**Kick-off: barista arm**

Our customer runs its own chain of unattended coffee bars. It buys the machines, keeps its own technicians and pays for every stoppage. It wants a six-axis collaborative arm, with a tool carrying two grippers and a camera, to work behind a standard counter. We plan 3,000 a year.

**What it handles**
- Rated load 3 kg, tool included, at 500 mm reach.
- Paper cups, 70 mm across where held and up to 90 mm at the rim; a steel milk jug, 75 mm across and 1 kg full; a portafilter with a 26 mm handle. Locking the portafilter pushes sideways with about 40 N.
- Cup shapes will change from site to site.
- It must sense contact at the tool: 30 N and 10 N m.

**Motion**
- 180°/s at base, shoulder and elbow; 360°/s at the wrist.
- A full turn each way at every joint except the elbow, which needs 140° each way.

**Fitting in**
- Foot within a 150 mm circle, cable aside. The counter has four M6 threads on a 110 mm circle, and two 5 mm pins on the same circle.
- Tool face to ISO 9409-1-50-4-M6.
- Supply from the existing control box: 48 V, 9 A at most. Air at 6 bar, and the camera's data line, come from under the counter.
- At most 12.5 kg with tool, without the supply lead, so that one technician can lift it.
- Steam, milk and wiping: IP54.

**When something fails**
- Without power, an arm at rest may sink 20 mm at the tool face, no more. Without air, nothing may be dropped.
- Whatever wears outside must be replaceable at the counter with hand tools.

**Money**
Works cost at most €6,000, arm and tool together.

We have our own machining, sheet-metal and assembly halls, and regular suppliers for forgings, castings, plastics, rubber, composites, extrusions, springs, surface treatment, electronics and drive components.

# The design

## What the coffee bar asks of each joint

The shoulder is loaded most when the arm is stretched out level. With the tool face turned sideways, the flange then stands 243.55 + 213.2 + 85.35 = 542 mm from the shoulder's axis, and 3 kg there gives 3 × 9.81 × 0.542 = 16 N m. With the wrist bent to reach furthest, it is 582 mm and 17 N m. The arm's own weight adds about as much again. In the first pose I estimate 39.5 N m at the shoulder if the 1 kg tool is counted on top of the 3 kg. The elbow, likewise, sees 15.5 N m under the rated load and about 18.5 N m with the tool on top.

## Decisions

1. **Links side by side.** The forearm runs in a plane 93 mm from the upper arm's. Between the bare tubes, 66 and 54 mm thick, 93 − 33 − 27 = 33 mm stays free, so the elbow folds 160° each way before the wrist meets the shoulder. With both links in one plane they would meet much earlier, unless one were forked.

2. **Three joint sizes, one layout.** Barrels are 90 mm at base and shoulder, 75 at the elbow and 64 at the wrist. One size throughout would save tools. But a large gear weighs 612 g against 202 g, so three of them in the wrist add 1.2 kg at about 0.5 m, or 6 N m at a shoulder that has less than that to spare. The cost aim is served by sharing: ball bearings, encoders, solenoids and all brake parts but the spring are the same in all six joints.

3. **Strain wave gears, 101:1, on frameless motors.** Lasting torque is motor torque less 0.026 N m of seal drag, × 101 × 0.7 efficiency, capped by the gear.

| Joint | Motor, N m | Gives, N m | Rated / peak, N m |
|---|---|---|---|
| Base, shoulder | 0.60 | 40.6; gear's average limit 39 | 39 / 54 |
| Elbow | 0.32 | 20.8 | 20 / 28 |
| Wrist | 0.13 | 7.35 | 7 / 11 |

   A ratio near 50 would ask the shoulder's motor for twice the torque. At 101:1 the motors turn at 3,030 rpm, and at 6,060 in the wrist. The flange lies up to √(85.35² + 92.1²) = 126 mm from the first wrist axis, where 3 kg takes 3.7 N m. The remaining 3.3 N m must carry the wrist's weight and the load's overhang. Each gear's crossed roller bearing also carries the next link, which saves a second large bearing.

4. **A pin brake.** A disc brake's magnet must pull against the whole clamping force, 400 N in a large joint. Here a spring clamps a four-armed star to the motor shaft for good, and a 1.5 W solenoid only lifts a pin. Without power the pin drops between the arms, within 90° of motor turn or 0.9° at the joint. The star can slip: 2 × 400 N × 0.08 to 0.14 × 9.1 mm × 101 = 59 to 103 N m. That holds the shoulder's load 1.5 times. The gear's momentary 110 N m is only 7 above, so each brake is tried on the bench and its upper shim chosen to suit.

5. **Supply wires through the joints, air outside.** A slip ring of this size passes 2 A, and the base needs 9. So a twisted bundle runs through each of the first five joints' hollow shafts and takes the full turn as twist, gripped only at its ends. Three more lines of 4 mm (two for air, one for the camera) need a circle of 8.6 mm. The wire tube has 8 mm, and 6.6 at its bushes. They go outside, in a corrugated hose on three strapped saddles, where a technician can change them. The last joint carries 0.4 A and has a slip ring; while the hose is fitted, this gives no extra travel.

6. **Seams that keep out milk.** At each seam a rubber band presses a split PTFE ring against the next link's face. Caps sit on foam gaskets under three screws each. Lip seals keep the gear's grease away from motor and brake.

7. **Feeling at the flange.** One six-axis sensor, 52 mm across, sits behind the tool face. Torque sensors in six joints would cost more and would also read the links' own weight. But the one sensor doesn't feel a person struck or squeezed by a link. So the controller stops the arm when a motor draws more current than its pose, load and motion call for. How much more is set before release, when the forces are measured against ISO/TS 15066; this may cost speed near people. Its hub and rim are each centred by a pilot and clocked by a dowel.

8. **Grippers that close by spring.** Air only opens them. The cup jaws press with 40 N and stop with their pads on a 68.4 mm circle, so a 70 mm cup gives by 0.8 mm a side and no more. The jug's 9.8 N over two fingers at 40 N each needs friction of 0.12. The handle jaws press with 120 N, with grooves of 13 mm radius.

9. **Side load off the small screws.** Four M3 screws draw the handle gripper into the moulded tool body. Two ribs, their notches 0.15 mm narrower than the gripper, pinch its flanks and take the portafilter's 40 N. The camera plate is screwed to the gripper's metal body, so no plastic lies between the two.

10. **A foot sized by its bolts.** Bolts on 110 mm with 10 mm heads reach 120; the foot is 128 mm across, with pockets for the heads.

## How it is made at 3,000 a year

- **Six housings:** die cast in A380. At 18,000 a year the dies replace milling from solid. The long cored walls draft 1.2°, and about 0.5 mm is left for machining.
- **Elbow bend:** gravity die cast in A356 round a sand core, because its hollow curves.
- **Foot, tubes, end shields:** turned 6061. Output flanges are 7075, motor shafts ground C45, wire tubes stainless.
- **Mounting plates:** laser cut and bent steel. Brake stars are stamped and hardened.
- **Caps, tool body, camera housing, saddles:** injection moulded. The tool body parts on its front face and needs no slides.
- **Fingers:** sintered PA12. Cup shapes change, and a new finger then needs no tool.
- **Bands:** compression moulded NBR; gaskets are die cut.
- **Bought:** gears, motors, bearings, seals, encoders, solenoids, force sensor, grippers, camera.

## Assembly and repair

1. Build each joint as a module: seal and stator; shaft with rotor and end shield; gear; output flange with wire tube; brake; mounting plate with solenoid and readers; board.
2. Thread and test the module's wires before it joins the arm.
3. Join foot, base, shoulder, upper tube, elbow, bend, forearm tube, wrists and flange. At each seam drive the radial screws, then fit ring and band.
4. Plug in, close caps and foot, and bolt down.
5. Fit tool body, handle gripper with camera plate, cup gripper and fingers, then saddles, hose and camera.

For repair, three screws open a cap. The split slide ring comes off without parting the arm. A closed band would need the seam open or the hose and tool off, so spare bands come cut through, with instant glue. The technician lays one round the seam and glues its ends together; stretched by 2% at most, the band pulls at them with only about 1 N.

## Check against the brief

| Target | Verdict |
|---|---|
| 3 kg with tool, 500 mm | Met at 500 mm with the load's centre at the tool face: the shoulder bears about 39.5 − 5.3 − 1.2 = 33 of its 39 N m. But tool and load lie beyond the face; how far the wrist's 7 N m lets them must be worked out before release. With the tool on top of 3 kg, shoulder and elbow can pass their lasting 39 and 20 N m slightly, within their peaks of 54 and 28 |
| 180 and 360°/s | Not shown yet: the motors' curves must confirm 3,030 and 6,060 rpm under load at 48 V. All joints at full lasting torque and speed would need 440 W at their outputs, over the box's 432 W, so the controller must share it out |
| Full turn; elbow 140° | Met by the joints: ±360° and ±160°. The hose's loops and the twisted wires' life over this travel are to be tested. The tool can hit the links within these ranges; the controller must prevent it |
| Cup | A 90 mm rim level with the camera plate clears it by 1.4 mm: tight, to be tested |
| Jug, portafilter | Sizes met: the cup jaws open to 84 mm, the grooves suit 26. Locking's 40 N, 198 mm from the fifth axis, takes 7.9 N m, over the lasting 7 but within the peak of 11: how long it may last is to be worked out. Wet grip and locking to be tested |
| Changing cups | Met: a new finger needs no mould |
| Contact 30 N, 10 N m | The sensor's rating meets it, but the hose also pulls at the tool: how much, in each pose, must be measured and allowed for |
| Foot 150 mm, bolts, pins | Met: 128 mm; bolts, pin hole and slot on 110 |
| Tool face | Met: four M6 on 50 mm, recess 31.5, pin 6 |
| 48 V, 9 A; air 6 bar | Met, with power shared out as above |
| 12.5 kg | Met: 11 kg, partly estimated |
| IP54 | To be tested |
| Sink 20 mm | Missed: with the wrist bent to reach furthest, 0.0156 rad × (582 + 339 + 126) mm = 16.3 mm until the pins catch; the stars' slip as they catch comes on top. The shoulder then bears 39.5 − 5.3 N m under rated load, and 1.2 more for the load's extra 40 mm of reach. At these 35.4 N m, gear friction aside, that makes up to 16.3 × 59 / (59 − 35.4) = 41 mm. Twelve arms on each star would cut this to a third, 14 mm. As slip multiplies any earlier fall by 2.5 too, the other 6 mm allow 2.5 mm of fall while the pins drop. But with arms of 2.5 mm the pin's gap shrinks from 57° of motor turn to 7°. At 3,030 rpm that passes in 0.4 ms instead of 3, too fast for the pin, and an arm that loses power in motion might not be caught |
| Air failure | The springs keep their full grip, and the jug at rest needs friction of 0.12. What a wet jug in motion and the portafilter need has yet to be calculated |
| Wear parts at the counter | Met for hose, pads, fingers and slide rings; for a band too, with a spare that comes cut through and is glued closed round the seam; the glued joint's tightness is to be tested |
| €6,000 | Not costed: suppliers' prices and our own hours must be added up before release. Shared joint parts, die-cast housings, one link bearing per joint and one force sensor serve it |

The hose is the weakest part. I estimate bends of 26 mm radius and 455° of twist each way in its wrist loop, so it must be treated as a wearing part and its life tested.

Still open, and not in the model below: brake stars and pins that keep the sink within 20 mm and also catch a moving arm. The number of arms, their strength and the pin's drop have to be worked out together and tried. This holds up release until the sink is measured.

design.py (build123d, millimetres) builds the pieces and their assembly, and ends with product, the parts list, where each made piece names the folder of its shop programs. Its other words: bodies: what moves as one, the first standing still; joins: how the copies of a body hold; joints: a tree, each at 0 in the pose drawn; stops: copies that meet at the end of a range; couples: gears, screws, belts and cables; order: each copy with the way it comes from, and how far; show: about six seconds of the product at work; stands: false if it is held, hung or bolted down; mounted: what a wall, door or bench holds; part_of: the larger machine; yearly: how many are made in a year; spec: the ratings, loads, sizes and flows of such a product; drives: what moves each axis; tools: tool points with their payload; harnesses: wires and cables with their ends, holds and runs, cut to length. Part 1 of 4:

FILE: design.py
"""Six-axis collaborative barista arm, 3 kg and 500 mm, with a double air gripper, camera and hose."""

import functools
import math
from collections import defaultdict
from dataclasses import dataclass, replace

from build123d import *


# ---------------------------------------------------------------- Axes
SHOULDER_HEIGHT = 151.85
SHOULDER_OFFSET = 120
UPPER_ARM = 243.55
ELBOW_OFFSET = 93
FOREARM = 213.2
WRIST_1_OFFSET = 104.05
WRIST_2_OFFSET = 85.35
WRIST_3_OFFSET = 92.1
POSE = {"base": -114, "shoulder": 55.5, "elbow": 125, "wrist 1": 96, "wrist 2": 69, "wrist 3": -25}
JOINT_TRAVEL, ELBOW_FOLD = 360, 160  # each way; the elbow's module turns as far as the others, but the wrist meets the shoulder first

# ---------------------------------------------------------------- Sizes that all joints share
SEAM_GAP = 0.3  # between a housing and the port that turns against it
BAND_T, SLIDE_RING_T = 1, 0.5
BEAD_STRETCH, BEAD_MOST, BEAD_H = 0.021, 0.73, 1.8  # a bead inside each band is stretched onto the neck
RING_SQUEEZE, RING_SPLIT = 0.4, 0.1  # the slide ring stands so deep in the bead, which presses it on the next link's face; its ends butt
LEAD_IN = 0.4
SLIP = 0.02  # a side, off each spigot and bonded shaft
DOWEL_GRIP = 0.02  # a pressed dowel's hole is reamed so much smaller
STOCK = 0.5  # left on castings for machining
CROTCH = 1.2  # blend between barrel and port, where it is tightest
CORE_DRAFT = math.tan(math.radians(1.2))
RIM_WALL = 2.1
CAP_WALL, CAP_EDGE, CAP_CROWN, CAP_DRAFT = 2, 6, 1.2, math.tan(math.radians(3))
CAP_BEAD = ((0, 1.3), (2.4, 1.1), (3.3, 0), (4.2, -4.5))  # height over the rim, and how far it stands out
CAP_RECESS_D, CAP_NOTCH_L = 6.6, 8
GASKET_T, GASKET_GAP, GASKET_W = 2, 1.35, 2.8  # foam, squeezed by a third
POST_ANGLES = (60, 180, 300)  # cap screws and the standoffs under them, from the port
BULKHEAD, SEAL_HUB, DECK, SLEEVE_WALL, RIB_W = 3, (14, 4), 5.2, 2.4, 5.6  # the hub round the seal: radius and height
LEAD_ANGLE, LEAD_WINDOW = -28, 8  # way out for the motor's leads
JOURNAL_D, BEARING_D, BEARING_W = 15, 24, 5  # ball bearing 6802
JOURNAL_R, BEARING_SEAT_R = (JOURNAL_D + 0.01) / 2, (BEARING_D + 0.02) / 2  # m5 and G7
LOCK_THREAD, LOCK_BORE, LOCK_T, LOCK_RUN_OUT = 26, 21.4, 1.5, 1.1  # a ring clamps the rear bearing, which takes the gear's thrust both ways
PRELOAD_DS, PRELOAD_H, PRELOAD_FREE, PRELOAD_WAVE = (21, 23.7), 1, 1.8, (0.35, 3, 0.2)  # wave washer behind the floating front bearing
SHAFT_BORE, CAM_SEAT_D, SEAL_LAND_D, ENCODER_SEAT_D, ROTOR_OVERHANG = 11.7, 17, 18, 14, 0.5
SEAL_W, SEAL_SECTION = 3, 3
WIRE_TUBE_D, WIRE_TUBE_BORE, TUBE_SEAT_D, TUBE_BEARING_D, TUBE_BEARING_W = 11, 8, 10, 15, 3  # ball bearing 6700
BUSH_BORE, BUSH_L, BUSH_LIP = 6.6, 3, 0.8
GROMMET_BORE, GROMMET_GRIP, GROMMET_H, GROMMET_WALL, GROMMET_LIP = 2.4, 2, 13, 1.5, 1
TAB_W, TAB_H, TAB_HEAD, TAB_CORNER, TAB_BEND, TAB_TIE, BUNDLE_D = 5, 7.5, (8, 2), 0.8, 2, 3.8, 3.2  # the mounting plate's tab, to which the port's wires are tied
BRIM_T, PILOT_DEPTH = 2, 2
OUTPUT_SCREW_L, OUTPUT_GRIP = 12, 7
SHIELD_T, SHIELD_PILOT, SHIELD_FLOOR, SHIELD_HUB_R, SHIELD_WAY = 2.5, 1.5, 1, 14.3, 32
COLLAR_H, COLLAR_D, STAR_T, SHIM_T, SHIM_D, CIRCLIP_T, CIRCLIP_GROOVE, CIRCLIP_LAND = 1.5, 20.4, 1.2, 0.5, 22, 1, 14.3, 1.1  # groove and land to DIN 471
WAVE_H, WAVE_FREE, WAVE_DS, WAVE_STRIP, WAVES = 2.8, 4.4, (15.7, 21.3), 0.2, 3  # the brake's nested wave spring, fitted and free
STAR_R, STAR_HUB_R, STAR_ARM, STAR_BORE = 17, 12.5, 5, 15.2
PIN_R, PIN_D, PIN_STROKE, PIN_DOG, PIN_GUIDE, PIN_GUIDE_D, BRAKE_ANGLE = 19, 3, 2.5, (7, 2), 1.5, 3.3, 120
CLOCK_PIN, CLOCK_ANGLE, CLOCK_PLAY = (3, 18), 180, 0.1  # a dowel in the end shield clocks the mounting plate, and so the solenoid, to it
SOLENOID_D, SOLENOID_BELOW, SOLENOID_ABOVE, SOLENOID_EARS = 10, 8, 5, 15
RING_D, RING_H, READER_R, READER_SIZE, READER_SCREWS, READER_ANGLE = 26, 2.9, 17, (7, 22, 3.5), 10, 240
READER_PIN, READER_PINS = (2, 8), 17.5  # two dowels through the mounting plate place both readers
RING_WEB, RING_THREAD, RING_HUB = 1.2, 2, 0.4  # a ring nut holds each encoder ring on its seat
RING_DROP = 0.9  # the output ring's magnetic rim reaches so far below its web, to lie level with its reader
PLATE_POST, PLATE_T, PLATE_WAIST, BOARD_POST, BOARD_T, BOARD_BORE = 11, 2, 17, 8, 1.6, 12
SHIELD_POST_HOLE, PLATE_POST_HOLE = 3.2, 3.6  # bearing and dowel place the plate, and its posts only clamp it
WINDOW_R, WINDOW_SIZE = 26, (9, 9)  # for the brake's and the readers' leads
SLIP_RING_PINS_R = 8.5
PITCH = {2: 0.4, 2.5: 0.45, 3: 0.5, 4: 0.7, 5: 0.8, 6: 1, 10: 0.5, 11: 1, 14: 0.5, 26: 0.5}  # from M10 on, the fine threads of ring nuts and tool connector
CLEAR = {2: 2.4, 2.5: 2.9, 3: 3.4, 4: 4.5, 6: 6.6}
CAP_HEAD = {2: 3.8, 2.5: 4.5, 3: 5.5, 4: 7, 6: 10}  # ISO 4762
SUNK_HEAD = {2.5: 4.7, 3: 5.5}  # ISO 14581
SUNK_BY = 0.2


@dataclass(frozen=True)
class Size:
    """One size of joint. The origin is where the port's axis meets the joint's; +z is toward the cap, +x toward the port."""

    name: str
    radius: float
    out: float  # to the housing's output end
    port: float  # to the port's face
    top: float  # to the cap's crown
    rim: float  # to the sloping rim, on the axis
    slope: float
    post_r: float
    band: float
    screw_at: float  # from the port's face to its screws, 1.5 diameters at least
    seam_r: float  # bore of the port
    seam_screws: tuple  # count, thread, length
    cap_post: float
    web: float  # from the output end to the ring gear
    flange_t: float
    gear: tuple  # frame size, outside, ring gear and pitch diameters, length, tooth width
    roller: float  # of the crossed roller bearing
    gear_screws: tuple  # count, thread, length, grip, circle, angle of the first
    output_screws: tuple  # count, circle
    sockets: tuple  # places of the board's sockets: x and the three y of the port's row, x and the two y of the bore's row
    motor: tuple  # outside diameter, stack, end winding, stator bore, rotor bore, slots, poles

    neck_r = property(lambda j: j.radius - BAND_T - SLIDE_RING_T)
    collar_r = property(lambda j: j.seam_r + 1)
    mouth_r = property(lambda j: max(j.gear[1] / 2, j.collar_r) + 0.4)
    spigot = property(lambda j: j.flange_t - j.web - SEAM_GAP)
    z_bead = property(lambda j: BEAD_H - j.band)
    stator_r = property(lambda j: j.motor[0] / 2)
    shield_r = property(lambda j: j.post_r + 3.5)
    board_r = property(lambda j: j.post_r + 3.8)
    board_flat = property(lambda j: j.radius - 11.5)
    lane_x = property(lambda j: j.radius - 6.5)
    tab_x = property(lambda j: j.lane_x - BUNDLE_D / 2 - PLATE_T - TAB_BEND)
    z_face = property(lambda j: -j.out - SEAM_GAP)
    z_ring = property(lambda j: -j.out + j.web)
    z_preload = property(lambda j: j.z_ring - BEARING_W - PRELOAD_H)
    z_seal = property(lambda j: j.z_preload - SEAL_W)
    z_end = property(lambda j: j.z_ring - j.flange_t)
    z_seat = property(lambda j: j.z_ring + j.gear[4])
    z_floor = property(lambda j: j.z_seat + BULKHEAD)
    z_stack = property(lambda j: j.z_floor + 1 + j.motor[2])
    z_sleeve = property(lambda j: j.z_stack + j.motor[1] + j.motor[2] + 1 + SHIELD_PILOT)
    z_shield = property(lambda j: j.z_sleeve + SHIELD_T)
    z_collar = property(lambda j: j.z_shield - SHIELD_FLOOR)
    z_lock = property(lambda j: j.z_collar - BEARING_W - LOCK_T)
    z_star = property(lambda j: j.z_collar + COLLAR_H)
    z_circlip = property(lambda j: j.z_star + STAR_T + WAVE_H + 2 * SHIM_T)
    z_encoder = property(lambda j: j.z_circlip + CIRCLIP_T + CIRCLIP_LAND)
    z_plate = property(lambda j: j.z_shield + PLATE_POST)
    z_deck = property(lambda j: j.z_plate + PLATE_T)
    z_board = property(lambda j: j.z_deck + BOARD_POST)
    z_boss = property(lambda j: j.z_board + BOARD_T + j.cap_post)
    z_output = property(lambda j: j.z_plate + TUBE_BEARING_W + RING_HUB)
    tube_l = property(lambda j: j.z_output + RING_H - j.z_end)


LARGE = Size("large", radius=45, out=58, port=SHOULDER_OFFSET - 58 - SEAM_GAP, top=54, rim=33.5, slope=16, post_r=37.5, band=9, screw_at=4.5,
             seam_r=40, seam_screws=(8, 3, 8), cap_post=20, web=4, flange_t=14, gear=(17, 80, 60, 43.2, 26.5, 6.5), roller=3.5,
             gear_screws=(12, 3, 25, 19.5, 74, 15), output_screws=(12, 54), sockets=(26.5, (12.6, -1, -12.2), -21, (4.6, -9)), motor=(60, 12, 4.5, 43, 33, 18, 20))
MEDIUM = Size("medium", radius=37.5, out=46, port=50, top=55, rim=30.5, slope=13.5, post_r=30.5, band=8.4, screw_at=4.5,
              seam_r=33, seam_screws=(8, 3, 8), cap_post=18, web=3.5, flange_t=13, gear=(17, 70, 54, 43.2, 23.5, 6), roller=3,
              gear_screws=(12, 2.5, 20, 14.5, 64, 15), output_screws=(8, 48.6), sockets=(20, (12, -1.6, -11.6), -18, (4.5, -7)), motor=(50, 10, 4, 35, 26, 18, 20))
SMALL = Size("small", radius=32, out=43, port=WRIST_2_OFFSET - 43 - SEAM_GAP, top=46, rim=29, slope=10.5, post_r=25, band=7.5, screw_at=4,
             seam_r=28, seam_screws=(6, 2.5, 6), cap_post=12, web=3.5, flange_t=12.5, gear=(11, 58, 41, 28, 19.5, 5), roller=3.5,
             gear_screws=(6, 2.5, 16, 10.5, 52, 30), output_screws=(6, 35), sockets=(15.5, (10, -1.2, -11.2), -16, (4.7, -6.5)), motor=(43, 8, 3.5, 28, 17, 12, 14))
SMALL_LONG = replace(SMALL, port=WRIST_1_OFFSET + SMALL.z_face)

# ---------------------------------------------------------------- Foot, tubes and elbow
FOOT_R, FOOT_RIM, FOOT_CONE, FOOT_H = 64, 20, 78, SHOULDER_HEIGHT + LARGE.z_face
FOOT_BOLT_R, FOOT_BOLT_L, FOOT_PIN_D, FOOT_PIN_DEPTH, FOOT_SLOT = 55, 30, 5, 8, 2
POCKET_AT, POCKET_R, POCKET_HALF_ANGLE = 57, 8, 52
FOOT_BORE_R, LEDGE_R, LEDGE_Z, EARTH_R = 42, 30, 72, 36
TIE_MOUNT, TIE_MOUNT_GRIP = (13, 10, 7.2), 1.5  # under the ledge, opposite the cable
TIE_SLOT, TIE_SLOT_Z = (3.2, 1.5), 4.3  # the tie passes over the head of the mount's screw
LID_R, LID_T, LID_DEPTH, LID_SCREW_R = 50, 1.5, 5.2, 46
LID_GASKET_T, LID_GAP = 1, 0.85
CABLE_D, CABLE_Z, CABLE_HOLE, CABLE_BARB, PIGTAIL, INLINE_PLUG = 12.1, 28, 16, 5, 70, (21, 42)
UPPER_TUBE_L, UPPER_TUBE_R, UPPER_BORE_R = UPPER_ARM - LARGE.port - MEDIUM.port, 33, 29.5
BEND_UP, BEND_OUT, BEND_WALL = ELBOW_OFFSET + MEDIUM.z_face, 49, 3.6
FORE_TUBE_L, FORE_TUBE_R, FORE_BORE_R = FOREARM - BEND_OUT - SMALL.port, 27, 24.5
TUBE_LAND, FLARE_ANGLE, FLARE_BLEND = 3.5, 42, 5

# ---------------------------------------------------------------- Tool flange: ISO 9409-1-50-4-M6, its face on z = 0
FLANGE_R, FLANGE_BOLT_R, FLANGE_RECESS_D, FLANGE_RECESS, FLANGE_PIN_D = 31.5, 25, 31.5, 6, 6
FLANGE_L, FACE_RIM, FACE_GAP = WRIST_3_OFFSET + SMALL.z_face, 6.5, 0.5
BARREL_GROOVE = (30.7, -21, 2)  # round the outside: radius, place and width
FACE_T, FACE_BOSS_R, FACE_HUB_R = 8.5, 29.2, 18
HUB_RING, HUB_GROOVE, HUB_PLAY = (34, 1.5), (17.2, -13, 2.1), 0.4  # O-ring; its groove's radius, place and width
SENSOR_Z, SENSOR_T, SENSOR_R, SENSOR_SCREW_R, HUB_SCREW_R, SENSOR_BOSS = -16, 7, 26, 22.5, 10, 2.5
SPOKE_R, SPOKE_L, SPOKE_RELIEF = 17, 3, 0.5  # the sensor's gauged spokes lie back from its hub and rim
HUB_PILOT, SENSOR_PIN, HUB_PIN_R, SENSOR_PIN_SLOT = (10, 2.5), (3, 6), 11.5, 1  # diameter and length of the face's pilot and of the dowels
TOOL_BOARD_R, TOOL_BOARD_FLAT, TOOL_BOARD_SCREW_R = 24.5, 18, 20
TOOL_BOARD_Z = SENSOR_Z - SENSOR_T - SENSOR_BOSS
TOOL_BOARD_SOCKETS = {"J1": (0, 0, 90), "J2": (11, 0, 90), "J3": (-11, 0, 270)}  # slip ring, tool connector, force sensor
SOCKET_Z, SOCKET_FLAT, SOCKET_FLAT_W = -31.5, 29.5, 14
SOCKET_THREAD = 11  # its 10 mm core passes the 9 mm plug on the connector's leads

# ---------------------------------------------------------------- Barista tool: +z out of the flange, +x toward the cup gripper, +y down
MOULD_DRAFT = 0.6
TOOL_R, TOOL_SKIRT, TOOL_L, TOOL_EDGE, TOOL_BLEND, SOCKET_BLEND = 36, 14, 39, 2, 7, 4  # the blends run the barrel into the camera plate and the hose's socket
RIDGE_R, RIDGE_W, RIDGE_EDGE, RIDGE_ROOT, RIDGE_RAMP = 41, 24, 4, 2, 14  # along the top of the barrel, over the handle gripper's screws
TOOL_FLOOR, TOOL_WALL, TOOL_COVE, TOOL_RIB, SEAT_RIBS, RIDGE_CORE, INSERT_L = 3.5, 3, 1.5, 1.8, (-8.6, 0, 8.6), -3, 4
CRADLE_RIBS, CRADLE_FLOOR, CRADLE_ROUND = (-8.5, 10), 11, 3  # notched ribs across the barrel, clear of the inserts and the washers
CRADLE_PINCH, CRADLE_LEAD = 0.15, (0.5, 1.5)  # how much narrower the notches are than the gripper; width and length of their lead-in
DOWEL_BOSS = 2.3  # wall round the blind hole for the flange's dowel
TOOL_WASHER, TOOL_SLEEVE = (6.4, 12, 1.6), (6.4, 8.5, TOOL_FLOOR)  # bore, outside, height
TOOL_PAD_X, TOOL_PAD_W, CUP_GRIPPER_Y, CUP_GRIPPER_Z = 38.5, 32, 8, 9
HOSE_D, HOSE_SOCKET_AT, HOSE_SOCKET_R = 13.5, (45, -26), 11
HOOD_ROWS = ((8, -0.5), (18, 0.6), (27, 2.2), (34, 4.3), (TOOL_L, 6.5))  # over the camera's plug: z, and how far it swells
HOOD_LEAN, PLUG_WAY = 250, 12
SOCKET_TIE, SOCKET_TIE_AT, SOCKET_SLIT = (2.5, 1), (-12, -8), 2  # width and thickness; its hole through the socket's neck
CAMERA_PLATE_Z, CAMERA_PLATE_T, PLATE_DISC_T, PLATE_SHOULDER = TOOL_L + 0.4, 12, 2, 45
PLATE_SCREWS, PLATE_SCREW_SEAT, PLATE_SCREW_L, SET_SCREW_ANGLE, SET_SCREW_L, SET_SCREW_SUNK = (7, 19), 24, 16, 270, 12, 13
CAMERA_AT, CAMERA_SIZE, CAMERA_WALL, CAMERA_CORNER = (63, -33), (70, 42, 20), 2, 5
LENS_X, TURRET_SIZE, TURRET_CORNER, LENS_D, CAMERA_PANEL = 12, (36, 34, 24), 14, 26, (13, 22)
CAMERA_LID, CAMERA_EDGE, TURRET_FOOT, PANEL_FRAME = (4, 0.3), 1.4, 1.8, 1.2  # height and step of the front's seam
CAMERA_SCREWS, MODULE_SCREWS, MODULE_SIZE, CAMERA_GRIP = (61, 33), (6, 23), (56, 22, 16), 8
GRIPPER_W, GRIPPER_H, GRIPPER_CORNER, HANDLE_GRIPPER_L, HANDLE_GRIPPER_Z = 52, 28, 2, 72, 86
GUIDE_L, GUIDE_T, SWITCH_SLOT = 66, 7, (3, 1.5, 20)  # the handle gripper's guide stands out at both ends; width, depth and length of the slots in its flanks
CUP_GRIPPER_L, CUP_SCREW_GRIP = 42, 21  # so long that a cup with a 90 mm rim clears the camera
GRIPPER_WINDOW = (GRIPPER_W + 0.2, GRIPPER_H + 0.06, GRIPPER_CORNER + 0.1)  # in the camera plate
JAW_REACH = {"Cup": 1, "Handle": 9}  # of the finger's seat, beyond the jaw's guide; on their end stops the cup's pads lie on a circle of 68.4
JAW_AT, JAW_STROKE, JAW_SIZE, JAW_SCREWS, JAW_TONGUE = 17, 8, (14, 22, 6), 14, (12, 8, 5)
JAW_TANG, TANG_SCREWS, PRINT_PLAY = (14, 8, 12), 8, 0.2  # the handle fingers sit on a tang, under two cross screws
CUP_GRIPPER_SCREWS, TOP_SCREWS, TOP_SCREW_Z, TOP_SCREW_L = 18, (10, 12), 23, 20
CUP_R, CUP_AT, FINGER_T, FINGER_H, FINGER_ROOT, FINGER_END = 38, (-11, 46), 6, 28, 10, 23
FINGER_TIP, FINGER_CROWN = 32, 3  # length of the cup finger's oval tip; how far its back falls off toward the edges
PAD_ANGLES, PAD_PITCH, PAD_SIZE, FINGER_GRIP = (-46, -20, 5), 11, (8, 3), 3
HANDLE_FINGER, HANDLE_LIP, HANDLE_KNUCKLE, KNUCKLE_EDGE, HANDLE_R, HANDLE_GROOVE = (28, 24, 27), -15, (19, 7), 4.5, 13, 5  # thick, wide, long; the knuckle's outer and inner round
FITTING_Y, FITTING_Z, FITTING_REACH = 16, 62, 31
PLUG_H, PLUG_REACH = 15, 14
HANDLE_TILT = 20
JAW_RACK, PINION_R = (26, 1.5, 2.8), 2.5

# ---------------------------------------------------------------- Hose carriers
SADDLE_W, SADDLE_L, SADDLE_RISE, SADDLE_FOOT = 23, 12, 18, 4
EYE_AT, EYE_TILT, EYE_D, EYE_L = (46, 5), 50, 20, 14  # behind the forearm: over the tube and beside the tie, tilted toward the hose's loop
STAND_L, STAND_W, STAND_WALL, STAND_WINGS = 19, 14, 2.2, 45  # the two legs under that eye, and the angle of their wings
WING_T, WING_ANGLE, TIE_HEAD_ANGLE = 3, 70, -81  # the saddle's wings cradle the tube, and the tie's head lies beyond the tip of one
TIE_W, TIE_T = 4.8, 1.3
UPPER_SADDLE, FORE_SADDLES, FORE_SADDLE_ANGLE = (122, -35), (70, 132), 15  # along the link, and round it
PEG_D, PEG_H, PEG_FOOT, PEG_GRIP, PEG_SCREW = 9, 45, 7, 10, 0

UP = (Align.CENTER, Align.CENTER, Align.MIN)
DOWN = (Align.CENTER, Align.CENTER, Align.MAX)
CUT, ASIDE = Mode.SUBTRACT, Mode.PRIVATE


# ================================================================ Features
def polar(r, angle):
    return r * math.cos(math.radians(angle)), r * math.sin(math.radians(angle))


def bolt_circle(r, count, start=0):
    return [polar(r, start + 360 * k / count) for k in range(count)]


def arc(centre, r, start, sweep_angle):
    return Edge.make_circle(r, Plane((*centre, 0)), start, start + sweep_angle)


def section(points):
    """Half a section about z, from corners (r, z) or (r, z, radius)."""
    with BuildSketch(Plane.XZ) as sketch:
        Polygon(*[p[:2] for p in points], align=None)
        for r, z, radius in (p for p in points if len(p) == 3):
            fillet(sketch.vertices().sort_by_distance((r, z, 0))[0], radius)
    return sketch.sketch


def turned(points):
    with BuildPart() as part:
        revolve(section(points), Axis.Z)
    return part.part


def drafted(sketch, length, angle=MOULD_DRAFT):
    """A sketch or face drawn out along its normal, or against it, and narrowing as it goes."""
    face = sketch if isinstance(sketch, Face) else sketch.sketch.face()
    pull = face.normal_at() * length
    prism = Solid.extrude(face, pull)
    walls = [wall for wall in prism.faces() if abs(wall.normal_at().dot(pull)) < 0.01]
    return prism.draft(walls, Plane(face.center(), z_dir=pull), angle)


def kinks(sketch):
    """The corners at which a sketch's outline is not tangent."""
    sides = sketch.wire().order_edges()
    return [sketch.vertices().sort_by_distance(a @ 1)[0] for a, b in zip(sides, [*sides[1:], sides[0]]) if (a % 1).get_angle(b % 0) > 1]


def sleeve(inner_r, outer_r, low, high):
    return [(inner_r, low), (outer_r, low), (outer_r, high), (inner_r, high)]


@dataclass(frozen=True)
class Holes:
    """Like holes, each along the -z of its place. With thread, d is the tap's size, and thread its depth."""

    places: list
    d: float
    depth: float
    thread: float = 0
    sink: float = 0


def on_face(points, z, up=True):
    return [Pos(x, y, z) * Rot(0 if up else 180, 0, 0) for x, y in points]


def drill(*patterns):
    for holes in patterns:
        with Locations(*holes.places):
            Cylinder((holes.d - (PITCH[holes.d] if holes.thread else 0)) / 2, holes.depth, align=DOWN, mode=CUT)
            if holes.thread:
                Cylinder(holes.d / 2, holes.thread, align=DOWN, mode=CUT)
            if holes.sink:
                with Locations((0, 0, 1)):
                    Cone(0, holes.sink / 2 + 1, holes.sink / 2 + 1, align=DOWN, mode=CUT)


def radial(r, angle, z):
    return Rot(0, 0, angle) * Pos(r, 0, z) * Rot(0, 90, 0)


def seam_places(j, seam, r):
    """The radial screws of a seam. A seam's frame lies on the port's face, with +z out of the port."""
    count = j.seam_screws[0]
    return [seam * radial(r, (k + 0.5) * 360 / count, -j.screw_at) for k in range(count)]


def port_holes(j, seam):
    d = j.seam_screws[1]
    return Holes(seam_places(j, seam, j.neck_r), CLEAR[d], 5, sink=SUNK_HEAD[d] + 2 * SUNK_BY)


def spigot_holes(j, seam):
    return Holes(seam_places(j, seam, j.seam_r), j.seam_screws[1], 8, thread=6.5)


def port_frame(x):
    return radial(x, 0, 0)


def port_bore(j):
    return [(j.seam_r + LEAD_IN, 0), (j.seam_r, -LEAD_IN), (j.seam_r, -j.spigot - 0.5)]


def machine_port(j, seam):
    """Face, bore and band seat of a cast port."""
    outside = [(0, 3), (j.radius + 1, 3), (j.radius + 1, -j.band), (j.neck_r, -j.band), (j.neck_r, 0)]
    add(seam * turned([*outside, *port_bore(j), (0, -j.spigot - 0.5)]), mode=CUT)
    drill(port_holes(j, seam))


def spigot_end(j):
    """A tube's end from its tip to its land; the port's face lies on z = 0."""
    r = j.seam_r - SLIP
    return [(r - LEAD_IN, -j.spigot), (r, LEAD_IN - j.spigot), (r, 0), (j.neck_r - 0.2, 0), (j.neck_r - 0.2, SEAM_GAP),
            (j.radius - 0.3, SEAM_GAP), (j.radius, SEAM_GAP + 0.3)]


def rim_plane(j, lift=0):
    return Plane(Pos(0, 0, j.rim) * Rot(0, -j.slope, 0)).offset(lift)


def rim_ellipse(j, r, rise):
    """Where a cylinder about the joint's axis cuts the rim's plane, raised by rise."""
    with BuildSketch(Pos(0, 0, rise) * rim_plane(j).location) as sketch:
        Ellipse(r / math.cos(math.radians(j.slope)), r)
    return sketch.sketch


def posts(j):
    return [polar(j.post_r, a) for a in POST_ANGLES]


# ================================================================ Joint housings
def blend_wire(j, share, count=32):
    """One line round the blend: share 0 lies on the barrel, share 1 on the port."""
    r, points = j.radius, []
    for k in range(count):
        t = math.tau * (k + 0.5) / count - math.pi / 2
        turn, y, z = math.pi / 2 * math.cos(t), r * math.cos(t), r * math.sin(t)
        barrel = Vector(r * math.cos(turn), r * math.sin(turn), (r + CROTCH) * math.sin(t))
        corner, port = Vector((r - y * math.sin(turn)) / math.cos(turn), y, z), Vector(r + 3, y, z)
        points.append(barrel * (1 - share) ** 2 + corner * (2 * share * (1 - share)) + port * share**2)
    return Wire([Edge.make_spline(points, periodic=True, parameters=list(range(count + 1)))])


def housing_tee(j, beyond=STOCK):
    """Barrel and port, blended into each other; each end runs so far past its face."""
    wires = [blend_wire(j, k / 4) for k in range(5)]
    barrel = Solid.make_cylinder(j.radius, j.out + 2 * beyond + j.top, Plane((0, 0, -j.out - beyond), x_dir=polar(1, 150)))
    wall = barrel.faces().filter_by(GeomType.CYLINDER)[0].make_holes(wires[:1])
    neck = Solid.extrude(Face(wires[-1]), (j.port + beyond - j.radius - 3, 0, 0))
    faces = [wall, *barrel.faces().filter_by(GeomType.PLANE), *Shell.make_loft(wires).faces(), *neck.faces().sort_by(Axis.X)[1:]]
    return Solid(Shell(faces)).fix()


@functools.cache
def housing_skin(j):
    with BuildPart() as skin:
        add(housing_tee(j))
        split(bisect_by=rim_plane(j), keep=Keep.BOTTOM)
    return skin.part


def wall_r(j, z):
    """Inside of the barrel, above the bulkhead."""
    return j.radius - RIM_WALL - (j.radius + 3 - z) * CORE_DRAFT


@functools.cache
def motor_room(j):
    """The hollow under the cap, with the stator's sleeve and three ribs standing in it"""
    r, deck, top, hole = j.stator_r, j.z_seat + DECK, j.z_sleeve + STOCK, SEAL_LAND_D / 2 + 1
    hub_r, hub = SEAL_HUB[0], j.z_seat + SEAL_HUB[1]
    with BuildPart() as room:
        revolve(section([(0, j.z_seat + SEAL_W - STOCK), (hole, j.z_seat + SEAL_W - STOCK), (hole + 0.15, hub), (hub_r, hub), (hub_r + 1, j.z_floor),
                         (r - 1.2, j.z_floor, 0.8), (r - 0.9, j.z_stack + STOCK), (r - 0.3, top), (r + SLEEVE_WALL, top), (r + SLEEVE_WALL + 0.7, deck, 1),
                         (wall_r(j, deck), deck, 1), (wall_r(j, j.top), j.top), (0, j.top)]), Axis.Z)
        for angle in POST_ANGLES:
            with BuildSketch(Rot(0, 0, angle) * Pos(r + 1, 0, top) * Plane.YZ.location):
                Trapezoid(RIB_W + 1.4, top - deck + 1, 88, align=(Align.CENTER, Align.MAX))
            extrude(amount=j.radius - r, mode=CUT)
        with BuildSketch(Rot(0, 0, LEAD_ANGLE) * Pos(r - 3, 0, j.z_stack + j.motor[1] - 0.5) * Plane.YZ.location):
            Polygon((-LEAD_WINDOW / 2, 0), (LEAD_WINDOW / 2, 0), (LEAD_WINDOW / 2 + 0.7, 10), (-LEAD_WINDOW / 2 - 0.7, 10), align=None)
        extrude(amount=SLEEVE_WALL + 4.5)
    return room.part


def gear_room(j):
    """The cored hollow for the gear and its seal"""
    seat, step, seal = j.gear[1] / 2, j.z_seat - 8, SEAL_LAND_D / 2 + SEAL_SECTION
    return turned([(0, -j.out - STOCK), (j.mouth_r - 0.3, -j.out - STOCK), (j.mouth_r - 0.75, step - 1.5), (seat - 0.45, step - STOCK),
                   (seat - 0.8, j.z_seat - STOCK, 0.8), (seal - 0.4, j.z_seat - STOCK), (seal - 0.7, j.z_seat + SEAL_W - STOCK), (0, j.z_seat + SEAL_W - STOCK)])


@functools.cache
def port_room(j):
    """The cored hollow of the port: open to the motor room, shut against the gear's grease"""
    length, deck = j.port + STOCK, j.z_seat + DECK + 1.5
    with BuildPart() as room:
        with Locations(port_frame(0)):
            Cone(j.seam_r - 0.35 - length * CORE_DRAFT, j.seam_r - 0.35, length, align=UP)
        revolve(section([(0, -j.out), (j.radius - 0.3, -j.out), (j.radius - 0.3, deck - 1), (wall_r(j, deck) + 1, deck),
                         (wall_r(j, deck), deck), (wall_r(j, j.top), j.top), (0, j.top)]), Axis.Z, mode=CUT)
    return room.part


def gear_screw_points(j):
    count, _, _, _, circle, first = j.gear_screws
    return bolt_circle(circle / 2, count, first)


def housing_holes(j):
    return [Holes(on_face(gear_screw_points(j), j.z_seat, up=False), j.gear_screws[1], DECK + 2.1, thread=DECK + 1.3),
            Holes(on_face(posts(j), j.z_sleeve), 3, 8.5, thread=7)]


def gear_bore(j):
    seat, step, seal = j.gear[1] / 2, j.z_seat - 8, SEAL_LAND_D / 2 + SEAL_SECTION
    return [(j.mouth_r, step), (seat, step), (seat, j.z_seat), (seal, j.z_seat), (seal, j.z_seat + SEAL_W)]


def make_housing(j):
    with BuildPart() as housing:
        add(housing_skin(j))
        for room in (motor_room(j), gear_room(j), port_room(j)):
            add(room, mode=CUT)
        mouth = [(0, -j.out - 2), (j.radius + 1, -j.out - 2), (j.radius + 1, -j.out), (j.mouth_r + LEAD_IN, -j.out), (j.mouth_r, LEAD_IN - j.out)]
        revolve(section([*mouth, *gear_bore(j), (0, j.z_seat + SEAL_W)]), Axis.Z, mode=CUT)
        bore, spot = j.stator_r + 0.025, j.shield_r + 0.3
        revolve(section([(0, j.z_stack), (bore, j.z_stack), (bore, j.z_sleeve - LEAD_IN), (bore + LEAD_IN, j.z_sleeve), (spot, j.z_sleeve),
                         (spot, j.z_sleeve + 2), (0, j.z_sleeve + 2)]), Axis.Z, mode=CUT)
        machine_port(j, port_frame(j.port))
        drill(*housing_holes(j))
    return housing.part


# ================================================================ Caps and seams
def cap_dome(j, inset):
    """The cap's skirt and crown, inset from the outside."""
    low, edge = j.rim - j.radius / 2, j.top - CAP_CROWN - inset
    skirt = lambda z: j.radius + 0.1 - inset - (z - j.rim) * CAP_DRAFT
    with BuildPart() as dome:
        with BuildSketch(Plane.XZ) as half:
            with BuildLine():
                Polyline((0, j.top - inset), (0, low), (skirt(low), low), (skirt(edge), edge))
                TangentArc((0, j.top - inset), (skirt(edge), edge), tangent=(1, 0))
            make_face()
            fillet(half.vertices().sort_by_distance((skirt(edge), edge, 0))[0], CAP_EDGE - inset)
        revolve(axis=Axis.Z)
    return dome.part


def cap_notches(j, z, wide):
    """Round at each screw, and open to the skirt."""
    with BuildSketch(Plane.XY.offset(z)) as notches:
        with PolarLocations(j.post_r + CAP_NOTCH_L / 2, len(POST_ANGLES), POST_ANGLES[0]):
            SlotCenterToCenter(CAP_NOTCH_L, wide)
    return notches.sketch


@functools.cache
def cap_skin(j):
    with BuildPart() as skin:
        add(cap_dome(j, 0))
        loft([rim_ellipse(j, j.radius + proud, rise + GASKET_GAP - 0.35) for rise, proud in CAP_BEAD], ruled=True)
        split(bisect_by=rim_plane(j, GASKET_GAP), keep=Keep.TOP)
        extrude(cap_notches(j, j.z_boss + CAP_WALL, CAP_RECESS_D), amount=8, taper=-2.5, mode=CUT)
        drill(Holes(on_face(posts(j), j.z_boss + CAP_WALL), CLEAR[3], CAP_WALL))
    return skin.part


@functools.cache
def cap_room(j):
    with BuildPart() as room:
        add(cap_dome(j, CAP_WALL))
        extrude(cap_notches(j, j.z_boss, CAP_RECESS_D + 2.8), amount=9, taper=-3, mode=CUT)  # the notches' walls
    return room.part


def make_cap(j):
    with BuildPart() as cap:
        add(cap_skin(j))
        add(cap_room(j), mode=CUT)
    return cap.part


def gasket_radii(j):
    """Half axes of the gasket's outer and inner edge."""
    return [(r / math.cos(math.radians(j.slope)), r) for r in (j.radius + 0.5, j.radius + 0.5 - GASKET_W)]


def make_cap_gasket(j):
    outer, inner = gasket_radii(j)
    with BuildPart() as gasket:
        with BuildSketch():
            Ellipse(*outer)
            Ellipse(*inner, mode=CUT)
        extrude(amount=GASKET_T)
    return gasket.part


def band_inside(j):
    bore, bead = j.radius - BAND_T, j.neck_r - min(round(j.neck_r * BEAD_STRETCH, 2), BEAD_MOST)
    return [(bore, 0), (bore, j.z_bead), (bead, j.z_bead), (bead, -j.band)]


def make_band(j):
    return turned([*band_inside(j), (j.radius + 0.1, -j.band), (j.radius + 0.1, 0)])


def ring_angle(j):
    return 360 - math.degrees(RING_SPLIT / j.neck_r)


def make_slide_ring(j):
    """The face seal of a seam. It is split, so that it goes round the neck after the screws without being stretched."""
    with BuildPart() as ring:
        revolve(section(sleeve(j.neck_r, j.neck_r + SLIDE_RING_T, j.z_bead - RING_SQUEEZE, SEAM_GAP)), Axis.Z, ring_angle(j))
    return ring.part


# ================================================================ Foot, tubes and elbow
FOOT_SEAM = Pos(0, 0, FOOT_H)
FOOT_OUTSIDE = [(FOOT_R - 0.6, 0), (FOOT_R, 0.6), (FOOT_R, FOOT_RIM), (LARGE.radius, FOOT_CONE, 15), (LARGE.radius, FOOT_H - LARGE.band),
                (LARGE.neck_r, FOOT_H - LARGE.band), (LARGE.neck_r, FOOT_H)]
FOOT_PORT = [*[(r, FOOT_H + z) for r, z in port_bore(LARGE)], (LEDGE_R, FOOT_H - LARGE.spigot - 0.5)]
FOOT_INSIDE = [(LEDGE_R, LEDGE_Z), (FOOT_BORE_R, LEDGE_Z), (FOOT_BORE_R, LID_DEPTH), (LID_R + 0.5, LID_DEPTH), (LID_R + 0.5, 0)]
FOOT_BOLTS, LID_SCREWS = bolt_circle(FOOT_BOLT_R, 4, 45), bolt_circle(LID_SCREW_R, 4, 22.5)
FOOT_HOLES = [Holes(on_face(FOOT_BOLTS, 0, up=False), CLEAR[6], FOOT_RIM + 2),
              Holes(on_face(LID_SCREWS, LID_DEPTH, up=False), 3, 8, thread=6),
              Holes(on_face([(EARTH_R, 0)], LEDGE_Z, up=False), 4, 9.5, thread=8.3), Holes(on_face([(0, -EARTH_R)], LEDGE_Z, up=False), 3, 8, thread=6),
              Holes([radial(FOOT_R + 1, 90, CABLE_Z)], CABLE_HOLE, 30), port_holes(LARGE, FOOT_SEAM)]


def make_foot():
    with BuildPart() as foot:
        revolve(section(FOOT_OUTSIDE + FOOT_PORT + FOOT_INSIDE), Axis.Z)
        apex, (dx, dy) = POCKET_AT - POCKET_R / math.sin(math.radians(POCKET_HALF_ANGLE)), polar(40, POCKET_HALF_ANGLE)
        for angle in range(45, 360, 90):
            with BuildSketch(Pos(0, 0, FOOT_RIM) * Rot(0, 0, angle)) as pocket:
                Polygon((apex, 0), (apex + dx, -dy), (apex + dx, dy), align=None)
                fillet(pocket.vertices().sort_by(Axis.X)[0], POCKET_R)
            extrude(amount=FOOT_CONE - FOOT_RIM, mode=CUT)
        drill(*FOOT_HOLES)
        with BuildSketch():  # hole and slot for the stand's pins
            with Locations((FOOT_BOLT_R, 0)):
                Circle(FOOT_PIN_D / 2)
            with Locations((-FOOT_BOLT_R, 0)):
                SlotCenterToCenter(FOOT_SLOT, FOOT_PIN_D)
        extrude(amount=FOOT_PIN_DEPTH, mode=CUT)
    return foot.part


def make_foot_lid():
    with BuildPart() as lid:
        Cylinder(LID_R, LID_T, align=UP)
        drill(Holes(on_face(LID_SCREWS, LID_T), CLEAR[3], LID_T))
    return lid.part


def make_lid_gasket():
    with BuildPart() as gasket:
        revolve(section(sleeve(FOOT_BORE_R, LID_R, 0, LID_GASKET_T)), Axis.Z)
        drill(Holes(on_face(LID_SCREWS, LID_GASKET_T), CLEAR[3], LID_GASKET_T))
    return gasket.part


def tube_end(j, tube_r):
    flare = (j.radius - tube_r) / math.tan(math.radians(FLARE_ANGLE))
    return [*spigot_end(j), (j.radius, TUBE_LAND, 1.5), (tube_r, TUBE_LAND + flare, FLARE_BLEND)]


def far_end(points, length):
    return [(r, length - z, *radius) for r, z, *radius in reversed(points)]


def tube_holes(near, far, length):
    return [spigot_holes(near, Pos()), spigot_holes(far, Pos(0, 0, length) * Rot(180, 0, 0))]


UPPER_MOUTH = [(LARGE.seam_r - 5, -LARGE.spigot), (LARGE.seam_r - 5, 6), (UPPER_BORE_R, 14)]


def make_upper_tube():
    with BuildPart() as tube:
        outside = tube_end(LARGE, UPPER_TUBE_R) + far_end(tube_end(MEDIUM, UPPER_TUBE_R), UPPER_TUBE_L)
        revolve(section([*outside, (UPPER_BORE_R, UPPER_TUBE_L + MEDIUM.spigot), *reversed(UPPER_MOUTH)]), Axis.Z)
        drill(*tube_holes(LARGE, MEDIUM, UPPER_TUBE_L))
    return tube.part


def make_forearm_tube():
    with BuildPart() as tube:
        end = [(FORE_BORE_R, -SMALL.spigot), *tube_end(SMALL, FORE_TUBE_R)]
        revolve(section(end + far_end(end, FORE_TUBE_L)), Axis.Z)
        drill(*tube_holes(SMALL, SMALL, FORE_TUBE_L))
    return tube.part


BEND_SEAMS = ((MEDIUM, Pos(0, 0, BEND_UP)), (SMALL, port_frame(BEND_OUT)))


def bend_body(radii, beyond):
    """A quarter bend through circles of these radii, with a straight neck at each end that runs past the port's face."""
    x, z, last = BEND_OUT - SMALL.band - 0.5, BEND_UP - MEDIUM.band - 0.5, len(radii) - 1
    with BuildPart() as body:
        for k, r in enumerate(radii):
            cos, sin = polar(1, 90 * k / last)
            with BuildSketch(Plane((x - x * cos, 0, z - z * sin), x_dir=(0, 1, 0), z_dir=(sin, 0, -cos))):
                Circle(r)
        loft()
        ends = body.faces().filter_by(GeomType.PLANE).sort_by(Axis.X)
        for end, (j, _) in zip(ends, BEND_SEAMS):
            extrude(end, amount=j.band + 0.5 + beyond)
    return body.part


BEND_RADII = [MEDIUM.radius + (SMALL.radius - MEDIUM.radius) * (1 - math.cos(math.pi * k / 8)) / 2 for k in range(9)]
BEND_CORE_RADII = [MEDIUM.seam_r - 1, BEND_RADII[1] - 4.3, *[r - BEND_WALL for r in BEND_RADII[2:-2]], BEND_RADII[-2] - 4.1, SMALL.seam_r - 1]


def make_elbow_bend():
    with BuildPart() as bend:
        add(bend_body(BEND_RADII, 1))
        add(bend_body(BEND_CORE_RADII, 2), mode=CUT)
        for j, seam in BEND_SEAMS:
            machine_port(j, seam)
    return bend.part


# ================================================================ Made pieces inside a joint
def output_outside(j):
    r = j.seam_r - SLIP
    return [(r - LEAD_IN, j.z_end), (r, j.z_end + LEAD_IN), (r, j.z_face), (j.collar_r, j.z_face), (j.collar_r, j.z_ring - 1),
            (j.gear[2] / 2 + 2, j.z_ring - 1), (j.gear[2] / 2 + 2, j.z_ring + PILOT_DEPTH)]


def output_inside(j):
    """Seats of the ring gear, the front bearing with its washer, the seal and the wire tube."""
    pilot, top, r, seal = j.gear[2] / 2, j.z_ring + PILOT_DEPTH, BEARING_SEAT_R, JOURNAL_D / 2 + SEAL_SECTION
    return [(pilot + LEAD_IN, top), (pilot, top - LEAD_IN), (pilot, j.z_ring), (r + LEAD_IN, j.z_ring), (r, j.z_ring - LEAD_IN),
            (r, j.z_preload), (seal, j.z_preload), (seal, j.z_seal), (TUBE_SEAT_D / 2 + SLIP, j.z_seal), (TUBE_SEAT_D / 2 + SLIP, j.z_end)]


def output_screw_points(j):
    return bolt_circle(j.output_screws[1] / 2, j.output_screws[0])


def output_holes(j):
    d, screws = j.gear_screws[1], on_face(output_screw_points(j), j.z_end, up=False)
    return [Holes(screws, CAP_HEAD[d] + 0.5, j.flange_t - OUTPUT_GRIP), Holes(screws, CLEAR[d], j.flange_t + 1), spigot_holes(j, Pos(0, 0, j.z_face))]


def make_output_flange(j):
    with BuildPart() as flange:
        revolve(section(output_outside(j) + output_inside(j)), Axis.Z)
        drill(*output_holes(j))
    return flange.part


def shaft_front(j):
    """The front seal's land, which the bearing passes freely; journal, wave generator's seat and second seal land, up to the rotor's collar."""
    tip, cam, collar = j.z_seal + 0.4, j.z_ring + 0.5 + j.gear[5], j.z_stack - ROTOR_OVERHANG - 1.5
    nose, r, seat, land = JOURNAL_D / 2 - SLIP, JOURNAL_R, CAM_SEAT_D / 2 + 0.015, SEAL_LAND_D / 2
    return [(nose - 0.4, tip), (nose, tip + 1.1), (nose, j.z_ring - BEARING_W), (r, j.z_ring - BEARING_W), (r, j.z_ring), (seat - 0.15, j.z_ring),
            (seat, j.z_ring + 0.4), (seat, cam), (land, cam + 1.2), (land, collar), (j.motor[4] / 2 + 1.5, collar)]


def shaft_rear(j):
    """From the collar on: rotor seat, rear journal with the brake, encoder seat."""
    low, high, bearing = j.z_stack - ROTOR_OVERHANG, j.z_stack + j.motor[1] + ROTOR_OVERHANG, j.z_collar - BEARING_W
    rotor, r, end = j.motor[4] / 2 - SLIP, JOURNAL_R, ENCODER_SEAT_D / 2 - SLIP
    return [(j.motor[4] / 2 + 1.5, low), (rotor, low), (rotor, high), (r + 0.9, high + 0.3), (r + 0.9, bearing), (r, bearing),
            (r, j.z_encoder - 0.3), (r - 0.15, j.z_encoder), (end, j.z_encoder), (end, j.z_encoder + RING_H - 0.3), (end - 0.2, j.z_encoder + RING_H)]


def make_motor_shaft(j):
    outside = shaft_front(j) + shaft_rear(j)
    with BuildPart() as shaft:
        revolve(section([*outside, (SHAFT_BORE / 2, outside[-1][1]), (SHAFT_BORE / 2, outside[0][1])]), Axis.Z)
        revolve(section(sleeve(CIRCLIP_GROOVE / 2, JOURNAL_D, j.z_circlip - 0.1, j.z_circlip + CIRCLIP_T)), Axis.Z, mode=CUT)  # DIN 471
    return shaft.part


def wire_tube_ends(j):
    """The spigot that is bonded in the output flange, and the seat of bearing and encoder ring; each from its tip to its shoulder."""
    r, foot, shoulder = TUBE_SEAT_D / 2 - 0.003, j.z_seal - j.z_end, j.z_plate - j.z_end
    return ([(r - 0.3, 0), (r, 0.3), (r, foot), (WIRE_TUBE_D / 2, foot)],
            [(r - 0.3, j.tube_l), (r, j.tube_l - 0.3), (r, shoulder), (WIRE_TUBE_D / 2, shoulder)])


def make_wire_tube(j):
    front, rear = wire_tube_ends(j)
    return turned([(WIRE_TUBE_BORE / 2, 0), *front, *reversed(rear), (WIRE_TUBE_BORE / 2, j.tube_l)])


def shield_outside(j):
    pilot, r = j.z_sleeve - SHIELD_PILOT, j.stator_r
    return [(SHIELD_HUB_R, j.z_lock), (SHIELD_HUB_R, pilot), (r - 0.3, pilot), (r, pilot + 0.3), (r, j.z_sleeve), (j.shield_r, j.z_sleeve), (j.shield_r, j.z_shield)]


def shield_inside(j, thread_r=LOCK_THREAD / 2):
    """Shoulder and seat of the rear bearing, and the thread for its lock ring."""
    mouth, r = j.z_lock + LOCK_T + LOCK_RUN_OUT, BEARING_SEAT_R
    return [(r - 1.5, j.z_shield), (r - 1.5, j.z_collar), (r, j.z_collar), (r, mouth + LEAD_IN), (r + LEAD_IN, mouth), (thread_r, mouth), (thread_r, j.z_lock)]


BRAKE_POINT, CLOCK_POINT = polar(PIN_R, BRAKE_ANGLE), polar(PIN_R, CLOCK_ANGLE)


def shield_holes(j):
    """For the posts, the brake pin's nose and the dowel, all from one jig."""
    through = SHIELD_T + SHIELD_PILOT + 2
    return [Holes(on_face(posts(j), j.z_shield), SHIELD_POST_HOLE, SHIELD_T + 1), Holes(on_face([BRAKE_POINT], j.z_shield), PIN_GUIDE_D, through),
            Holes(on_face([CLOCK_POINT], j.z_shield), CLOCK_PIN[0] - DOWEL_GRIP, through)]


def make_end_shield(j):
    with BuildPart() as shield:
        revolve(section(shield_outside(j) + shield_inside(j)), Axis.Z)
        with BuildSketch(Plane.XY.offset(j.z_sleeve)):  # way for the wires, between the port and the board
            SlotArc(arc((0, 0), j.stator_r + 7, -SHIELD_WAY, 2 * SHIELD_WAY), 12)
        extrude(amount=SHIELD_T, mode=CUT)
        drill(*shield_holes(j))
    return shield.part

COLLAR_OUTSIDE = [(JOURNAL_D / 2 + 1.3, 0), (JOURNAL_D / 2 + 1.3, COLLAR_H - 1), (COLLAR_D / 2, COLLAR_H - 1), (COLLAR_D / 2, COLLAR_H)]


def make_brake_collar():
    return turned([*COLLAR_OUTSIDE, (JOURNAL_D / 2 + 0.025, COLLAR_H), (JOURNAL_D / 2 + 0.025, 0)])


def star_outline():
    """Corners (x, y, radius) of the four-armed star."""
    arm = [(STAR_HUB_R, -STAR_ARM / 2, 1.5), (STAR_R - 0.1, -STAR_ARM / 2, 1), (STAR_R - 0.1, STAR_ARM / 2, 1), (STAR_HUB_R, STAR_ARM / 2, 1.5)]
    return [(*tuple(Vector(x, y).rotate(Axis.Z, angle))[:2], r) for angle in range(0, 360, 90) for x, y, r in arm]


def make_brake_star():
    with BuildPart() as star:
        with BuildSketch() as flat:
            Polygon(*[p[:2] for p in star_outline()], align=None)
            for x, y, r in star_outline():
                fillet(flat.vertices().sort_by_distance((x, y, 0))[0], r)
            Circle(STAR_BORE / 2, mode=CUT)
        extrude(amount=STAR_T)
    return star.part


def pair(r, angle, apart):
    """Two points to either side of a radius."""
    return [tuple(Vector(r, side * apart / 2).rotate(Axis.Z, angle))[:2] for side in (-1, 1)]


SOLENOID_SCREW_POINTS = pair(PIN_R, BRAKE_ANGLE, SOLENOID_EARS)
READER_SCREW_POINTS, READER_PIN_POINTS = (pair(READER_R, READER_ANGLE, apart) for apart in (READER_SCREWS, READER_PINS))
PLATE_HOLES = [Holes(on_face(SOLENOID_SCREW_POINTS, PLATE_T), 2, PLATE_T + 2, thread=PLATE_T + 1)]
# Reamed from one jig: for the tube's bearing, which centres the plate and floats endwise in it, for the solenoid, and for the dowels.
PLATE_SEATS = [Holes(on_face(points, PLATE_T), d, PLATE_T + 6) for points, d in (
    ([(0, 0)], TUBE_BEARING_D + 0.01), ([BRAKE_POINT], SOLENOID_D + 0.02), ([CLOCK_POINT], CLOCK_PIN[0] + CLOCK_PLAY), (READER_PIN_POINTS, READER_PIN[0] - DOWEL_GRIP))]


def plate_outline(j, tab=()):
    """Corners (x, y, radius): an ear at each post, a lobe for the solenoid, and those of the tab while it is flat."""
    ear = lambda a: [(*p, 2.5) for p in pair(j.post_r + 3.4, a, 8)]
    waist = lambda a, r, apart: [(*p, 3) for p in pair(r, a, apart)]
    before, after = waist(0, PLATE_WAIST, 20)
    return [after, *ear(60), *waist(BRAKE_ANGLE, PIN_R + 7.5, 20), *ear(180), *waist(READER_ANGLE, READER_R + 3.5, 17), *ear(300), before, *tab]


def make_mounting_plate(j):
    with BuildPart() as plate:
        with BuildSketch() as flat:
            Polygon(*[p[:2] for p in plate_outline(j)], align=None)
            for x, y, r in plate_outline(j):
                fillet(flat.vertices().sort_by_distance((x, y, 0))[0], r)
        extrude(amount=PLATE_T)
        inner, top = j.tab_x + TAB_BEND, PLATE_T + TAB_H
        with BuildSketch(Plane.XZ) as side:
            Polygon((PLATE_WAIST, 0), (inner + PLATE_T, 0), (inner + PLATE_T, top), (inner, top), (inner, PLATE_T), (PLATE_WAIST, PLATE_T), align=None)
            for x, z, r in ((inner + PLATE_T, 0, TAB_BEND + PLATE_T), (inner, PLATE_T, TAB_BEND)):
                fillet(side.vertices().sort_by_distance((x, z, 0))[0], r)
        extrude(amount=TAB_W / 2, both=True)
        with BuildSketch(Plane.YZ.offset(inner)):  # the head keeps the tie on
            with Locations((0, top)):
                RectangleRounded(*TAB_HEAD, TAB_CORNER, align=(Align.CENTER, Align.MAX))
        extrude(amount=PLATE_T)
        for points, d in ((posts(j), PLATE_POST_HOLE), (READER_SCREW_POINTS, CLEAR[2])):
            drill(Holes(on_face(points, PLATE_T), d, PLATE_T))
        drill(*PLATE_HOLES, *PLATE_SEATS)
    return plate.part


def board_sockets(j):
    """Place (x, y, angle) of each socket: power and data toward the bore, the same toward the port, motor, brake, the two readers."""
    port_x, port_ys, bore_x, bore_ys = j.sockets
    rows = [(bore_x, y, 90) for y in bore_ys] + [(port_x, y, 90) for y in port_ys]
    return {**{f"J{k}": place for k, place in enumerate(rows, 1)}, "J6": (*polar(READER_R, BRAKE_ANGLE), BRAKE_ANGLE - 90),
            "J7": (*polar(READER_R, READER_ANGLE), READER_ANGLE - 90), "J8": (*polar(READER_R + 4, 270), 90)}


def make_drive_board(j, slip_ring=False):
    with BuildPart() as board:
        with BuildSketch():
            Circle(j.board_r)
            with Locations((j.board_flat, 0)):
                Rectangle(j.radius, 2 * (j.post_r * math.sin(math.radians(POST_ANGLES[0])) - 4), align=(Align.MIN, Align.CENTER), mode=CUT)
            with Locations(*[Rot(0, 0, a) * Pos(WINDOW_R, 0) for a in (BRAKE_ANGLE, READER_ANGLE)]):
                RectangleRounded(*WINDOW_SIZE, 1.5, mode=CUT)
            fillet(vertices().filter_by_position(Axis.X, j.board_flat - 0.01, j.board_flat + 0.01), 1)
            Circle(BOARD_BORE / 2, mode=CUT)
        extrude(amount=BOARD_T)
        drill(Holes(on_face(posts(j), BOARD_T), 3.2, BOARD_T))
        if slip_ring:
            drill(Holes(on_face(bolt_circle(SLIP_RING_PINS_R, 4, 45), BOARD_T), 1, BOARD_T))
    return board.part


# ================================================================ Tool flange
FLANGE_SEAM = Pos(0, 0, -FLANGE_L) * Rot(180, 0, 0)
BODY_END = -FACE_RIM - FACE_GAP
FLANGE_OUTSIDE = [(SMALL.neck_r, -FLANGE_L), (SMALL.neck_r, SMALL.band - FLANGE_L), (FLANGE_R, SMALL.band - FLANGE_L), (FLANGE_R, BODY_END - 0.3), (FLANGE_R - 0.3, BODY_END)]
FLANGE_FRONT = [(FACE_BOSS_R + 0.4, BODY_END), (FACE_BOSS_R + 0.4, -FACE_T - FACE_GAP), (FACE_HUB_R + HUB_PLAY + 0.5, -FACE_T - FACE_GAP),
                (FACE_HUB_R + HUB_PLAY, -FACE_T - FACE_GAP - 1)]
FLANGE_BACK = [(FACE_HUB_R + HUB_PLAY, SENSOR_Z), (SENSOR_R, SENSOR_Z), (SENSOR_R, SMALL.spigot + 0.5 - FLANGE_L),
               *[(r, -FLANGE_L - z) for r, z in reversed(port_bore(SMALL))]]
SENSOR_SCREWS, HUB_SCREWS, FLANGE_BOLTS = bolt_circle(SENSOR_SCREW_R, 4, 45), bolt_circle(HUB_SCREW_R, 4, 45), bolt_circle(FLANGE_BOLT_R, 4, 45)
TOOL_BOARD_SCREWS = bolt_circle(TOOL_BOARD_SCREW_R, 2, 90)
FLANGE_BODY_HOLES = [port_holes(SMALL, FLANGE_SEAM), Holes(on_face(SENSOR_SCREWS, SENSOR_Z, up=False), 3, 5.7, thread=4.9)]  # blind, to keep water out
RIM_PIN, HUB_PIN = (Holes(on_face([(r, 0)], SENSOR_Z, up=False), SENSOR_PIN[0], SENSOR_PIN[1] / 2 + 0.7) for r in (SENSOR_SCREW_R, HUB_PIN_R))


def make_flange_body():
    with BuildPart() as body:
        revolve(section(FLANGE_OUTSIDE + FLANGE_FRONT + FLANGE_BACK), Axis.Z)
        r, z, wide = BARREL_GROOVE
        revolve(section(sleeve(r, FLANGE_R, z, z + wide)), Axis.Z, mode=CUT)
        with Locations(radial(SOCKET_FLAT, 0, SOCKET_Z)):  # flat and M11 x 1 thread for the tool connector
            Box(SOCKET_FLAT_W, FLANGE_R, 5, align=UP, mode=CUT)
            Cylinder(SOCKET_THREAD / 2, 6, align=DOWN, mode=CUT)
        drill(*FLANGE_BODY_HOLES, RIM_PIN)
    return body.part


PILOT_R, PILOT_END = HUB_PILOT[0] / 2 - 0.005, SENSOR_Z - HUB_PILOT[1]
FACE_BACK = [(PILOT_R - LEAD_IN, PILOT_END), (PILOT_R, PILOT_END + LEAD_IN), (PILOT_R, SENSOR_Z),
             (FACE_HUB_R - LEAD_IN, SENSOR_Z), (FACE_HUB_R, SENSOR_Z + LEAD_IN), (FACE_HUB_R, -FACE_T), (FACE_BOSS_R, -FACE_T), (FACE_BOSS_R, -FACE_RIM),
             (FLANGE_R - 0.3, -FACE_RIM), (FLANGE_R, 0.3 - FACE_RIM)]
FACE_EDGE = [(FLANGE_R, -0.6), (FLANGE_R - 0.6, 0)]
FACE_RECESS = [(FLANGE_RECESS_D / 2 + 0.5, 0), (FLANGE_RECESS_D / 2, -0.5), (FLANGE_RECESS_D / 2, -FLANGE_RECESS), (0, -FLANGE_RECESS)]
FACE_HOLES = [Holes(on_face(FLANGE_BOLTS, 0), 6, FACE_T + 4, thread=FACE_T + 2), Holes(on_face(HUB_SCREWS, SENSOR_Z, up=False), 3, 7.8, thread=6.9)]


def make_flange_face():
    with BuildPart() as face:
        revolve(section([(0, PILOT_END), *FACE_BACK, *FACE_EDGE, *FACE_RECESS]), Axis.Z)
        r, z, wide = HUB_GROOVE
        revolve(section(sleeve(r, FACE_HUB_R, z, z + wide)), Axis.Z, mode=CUT)
        drill(*FACE_HOLES, HUB_PIN, Holes(on_face([(FLANGE_BOLT_R, 0)], 0), FLANGE_PIN_D, FLANGE_RECESS))
    return face.part
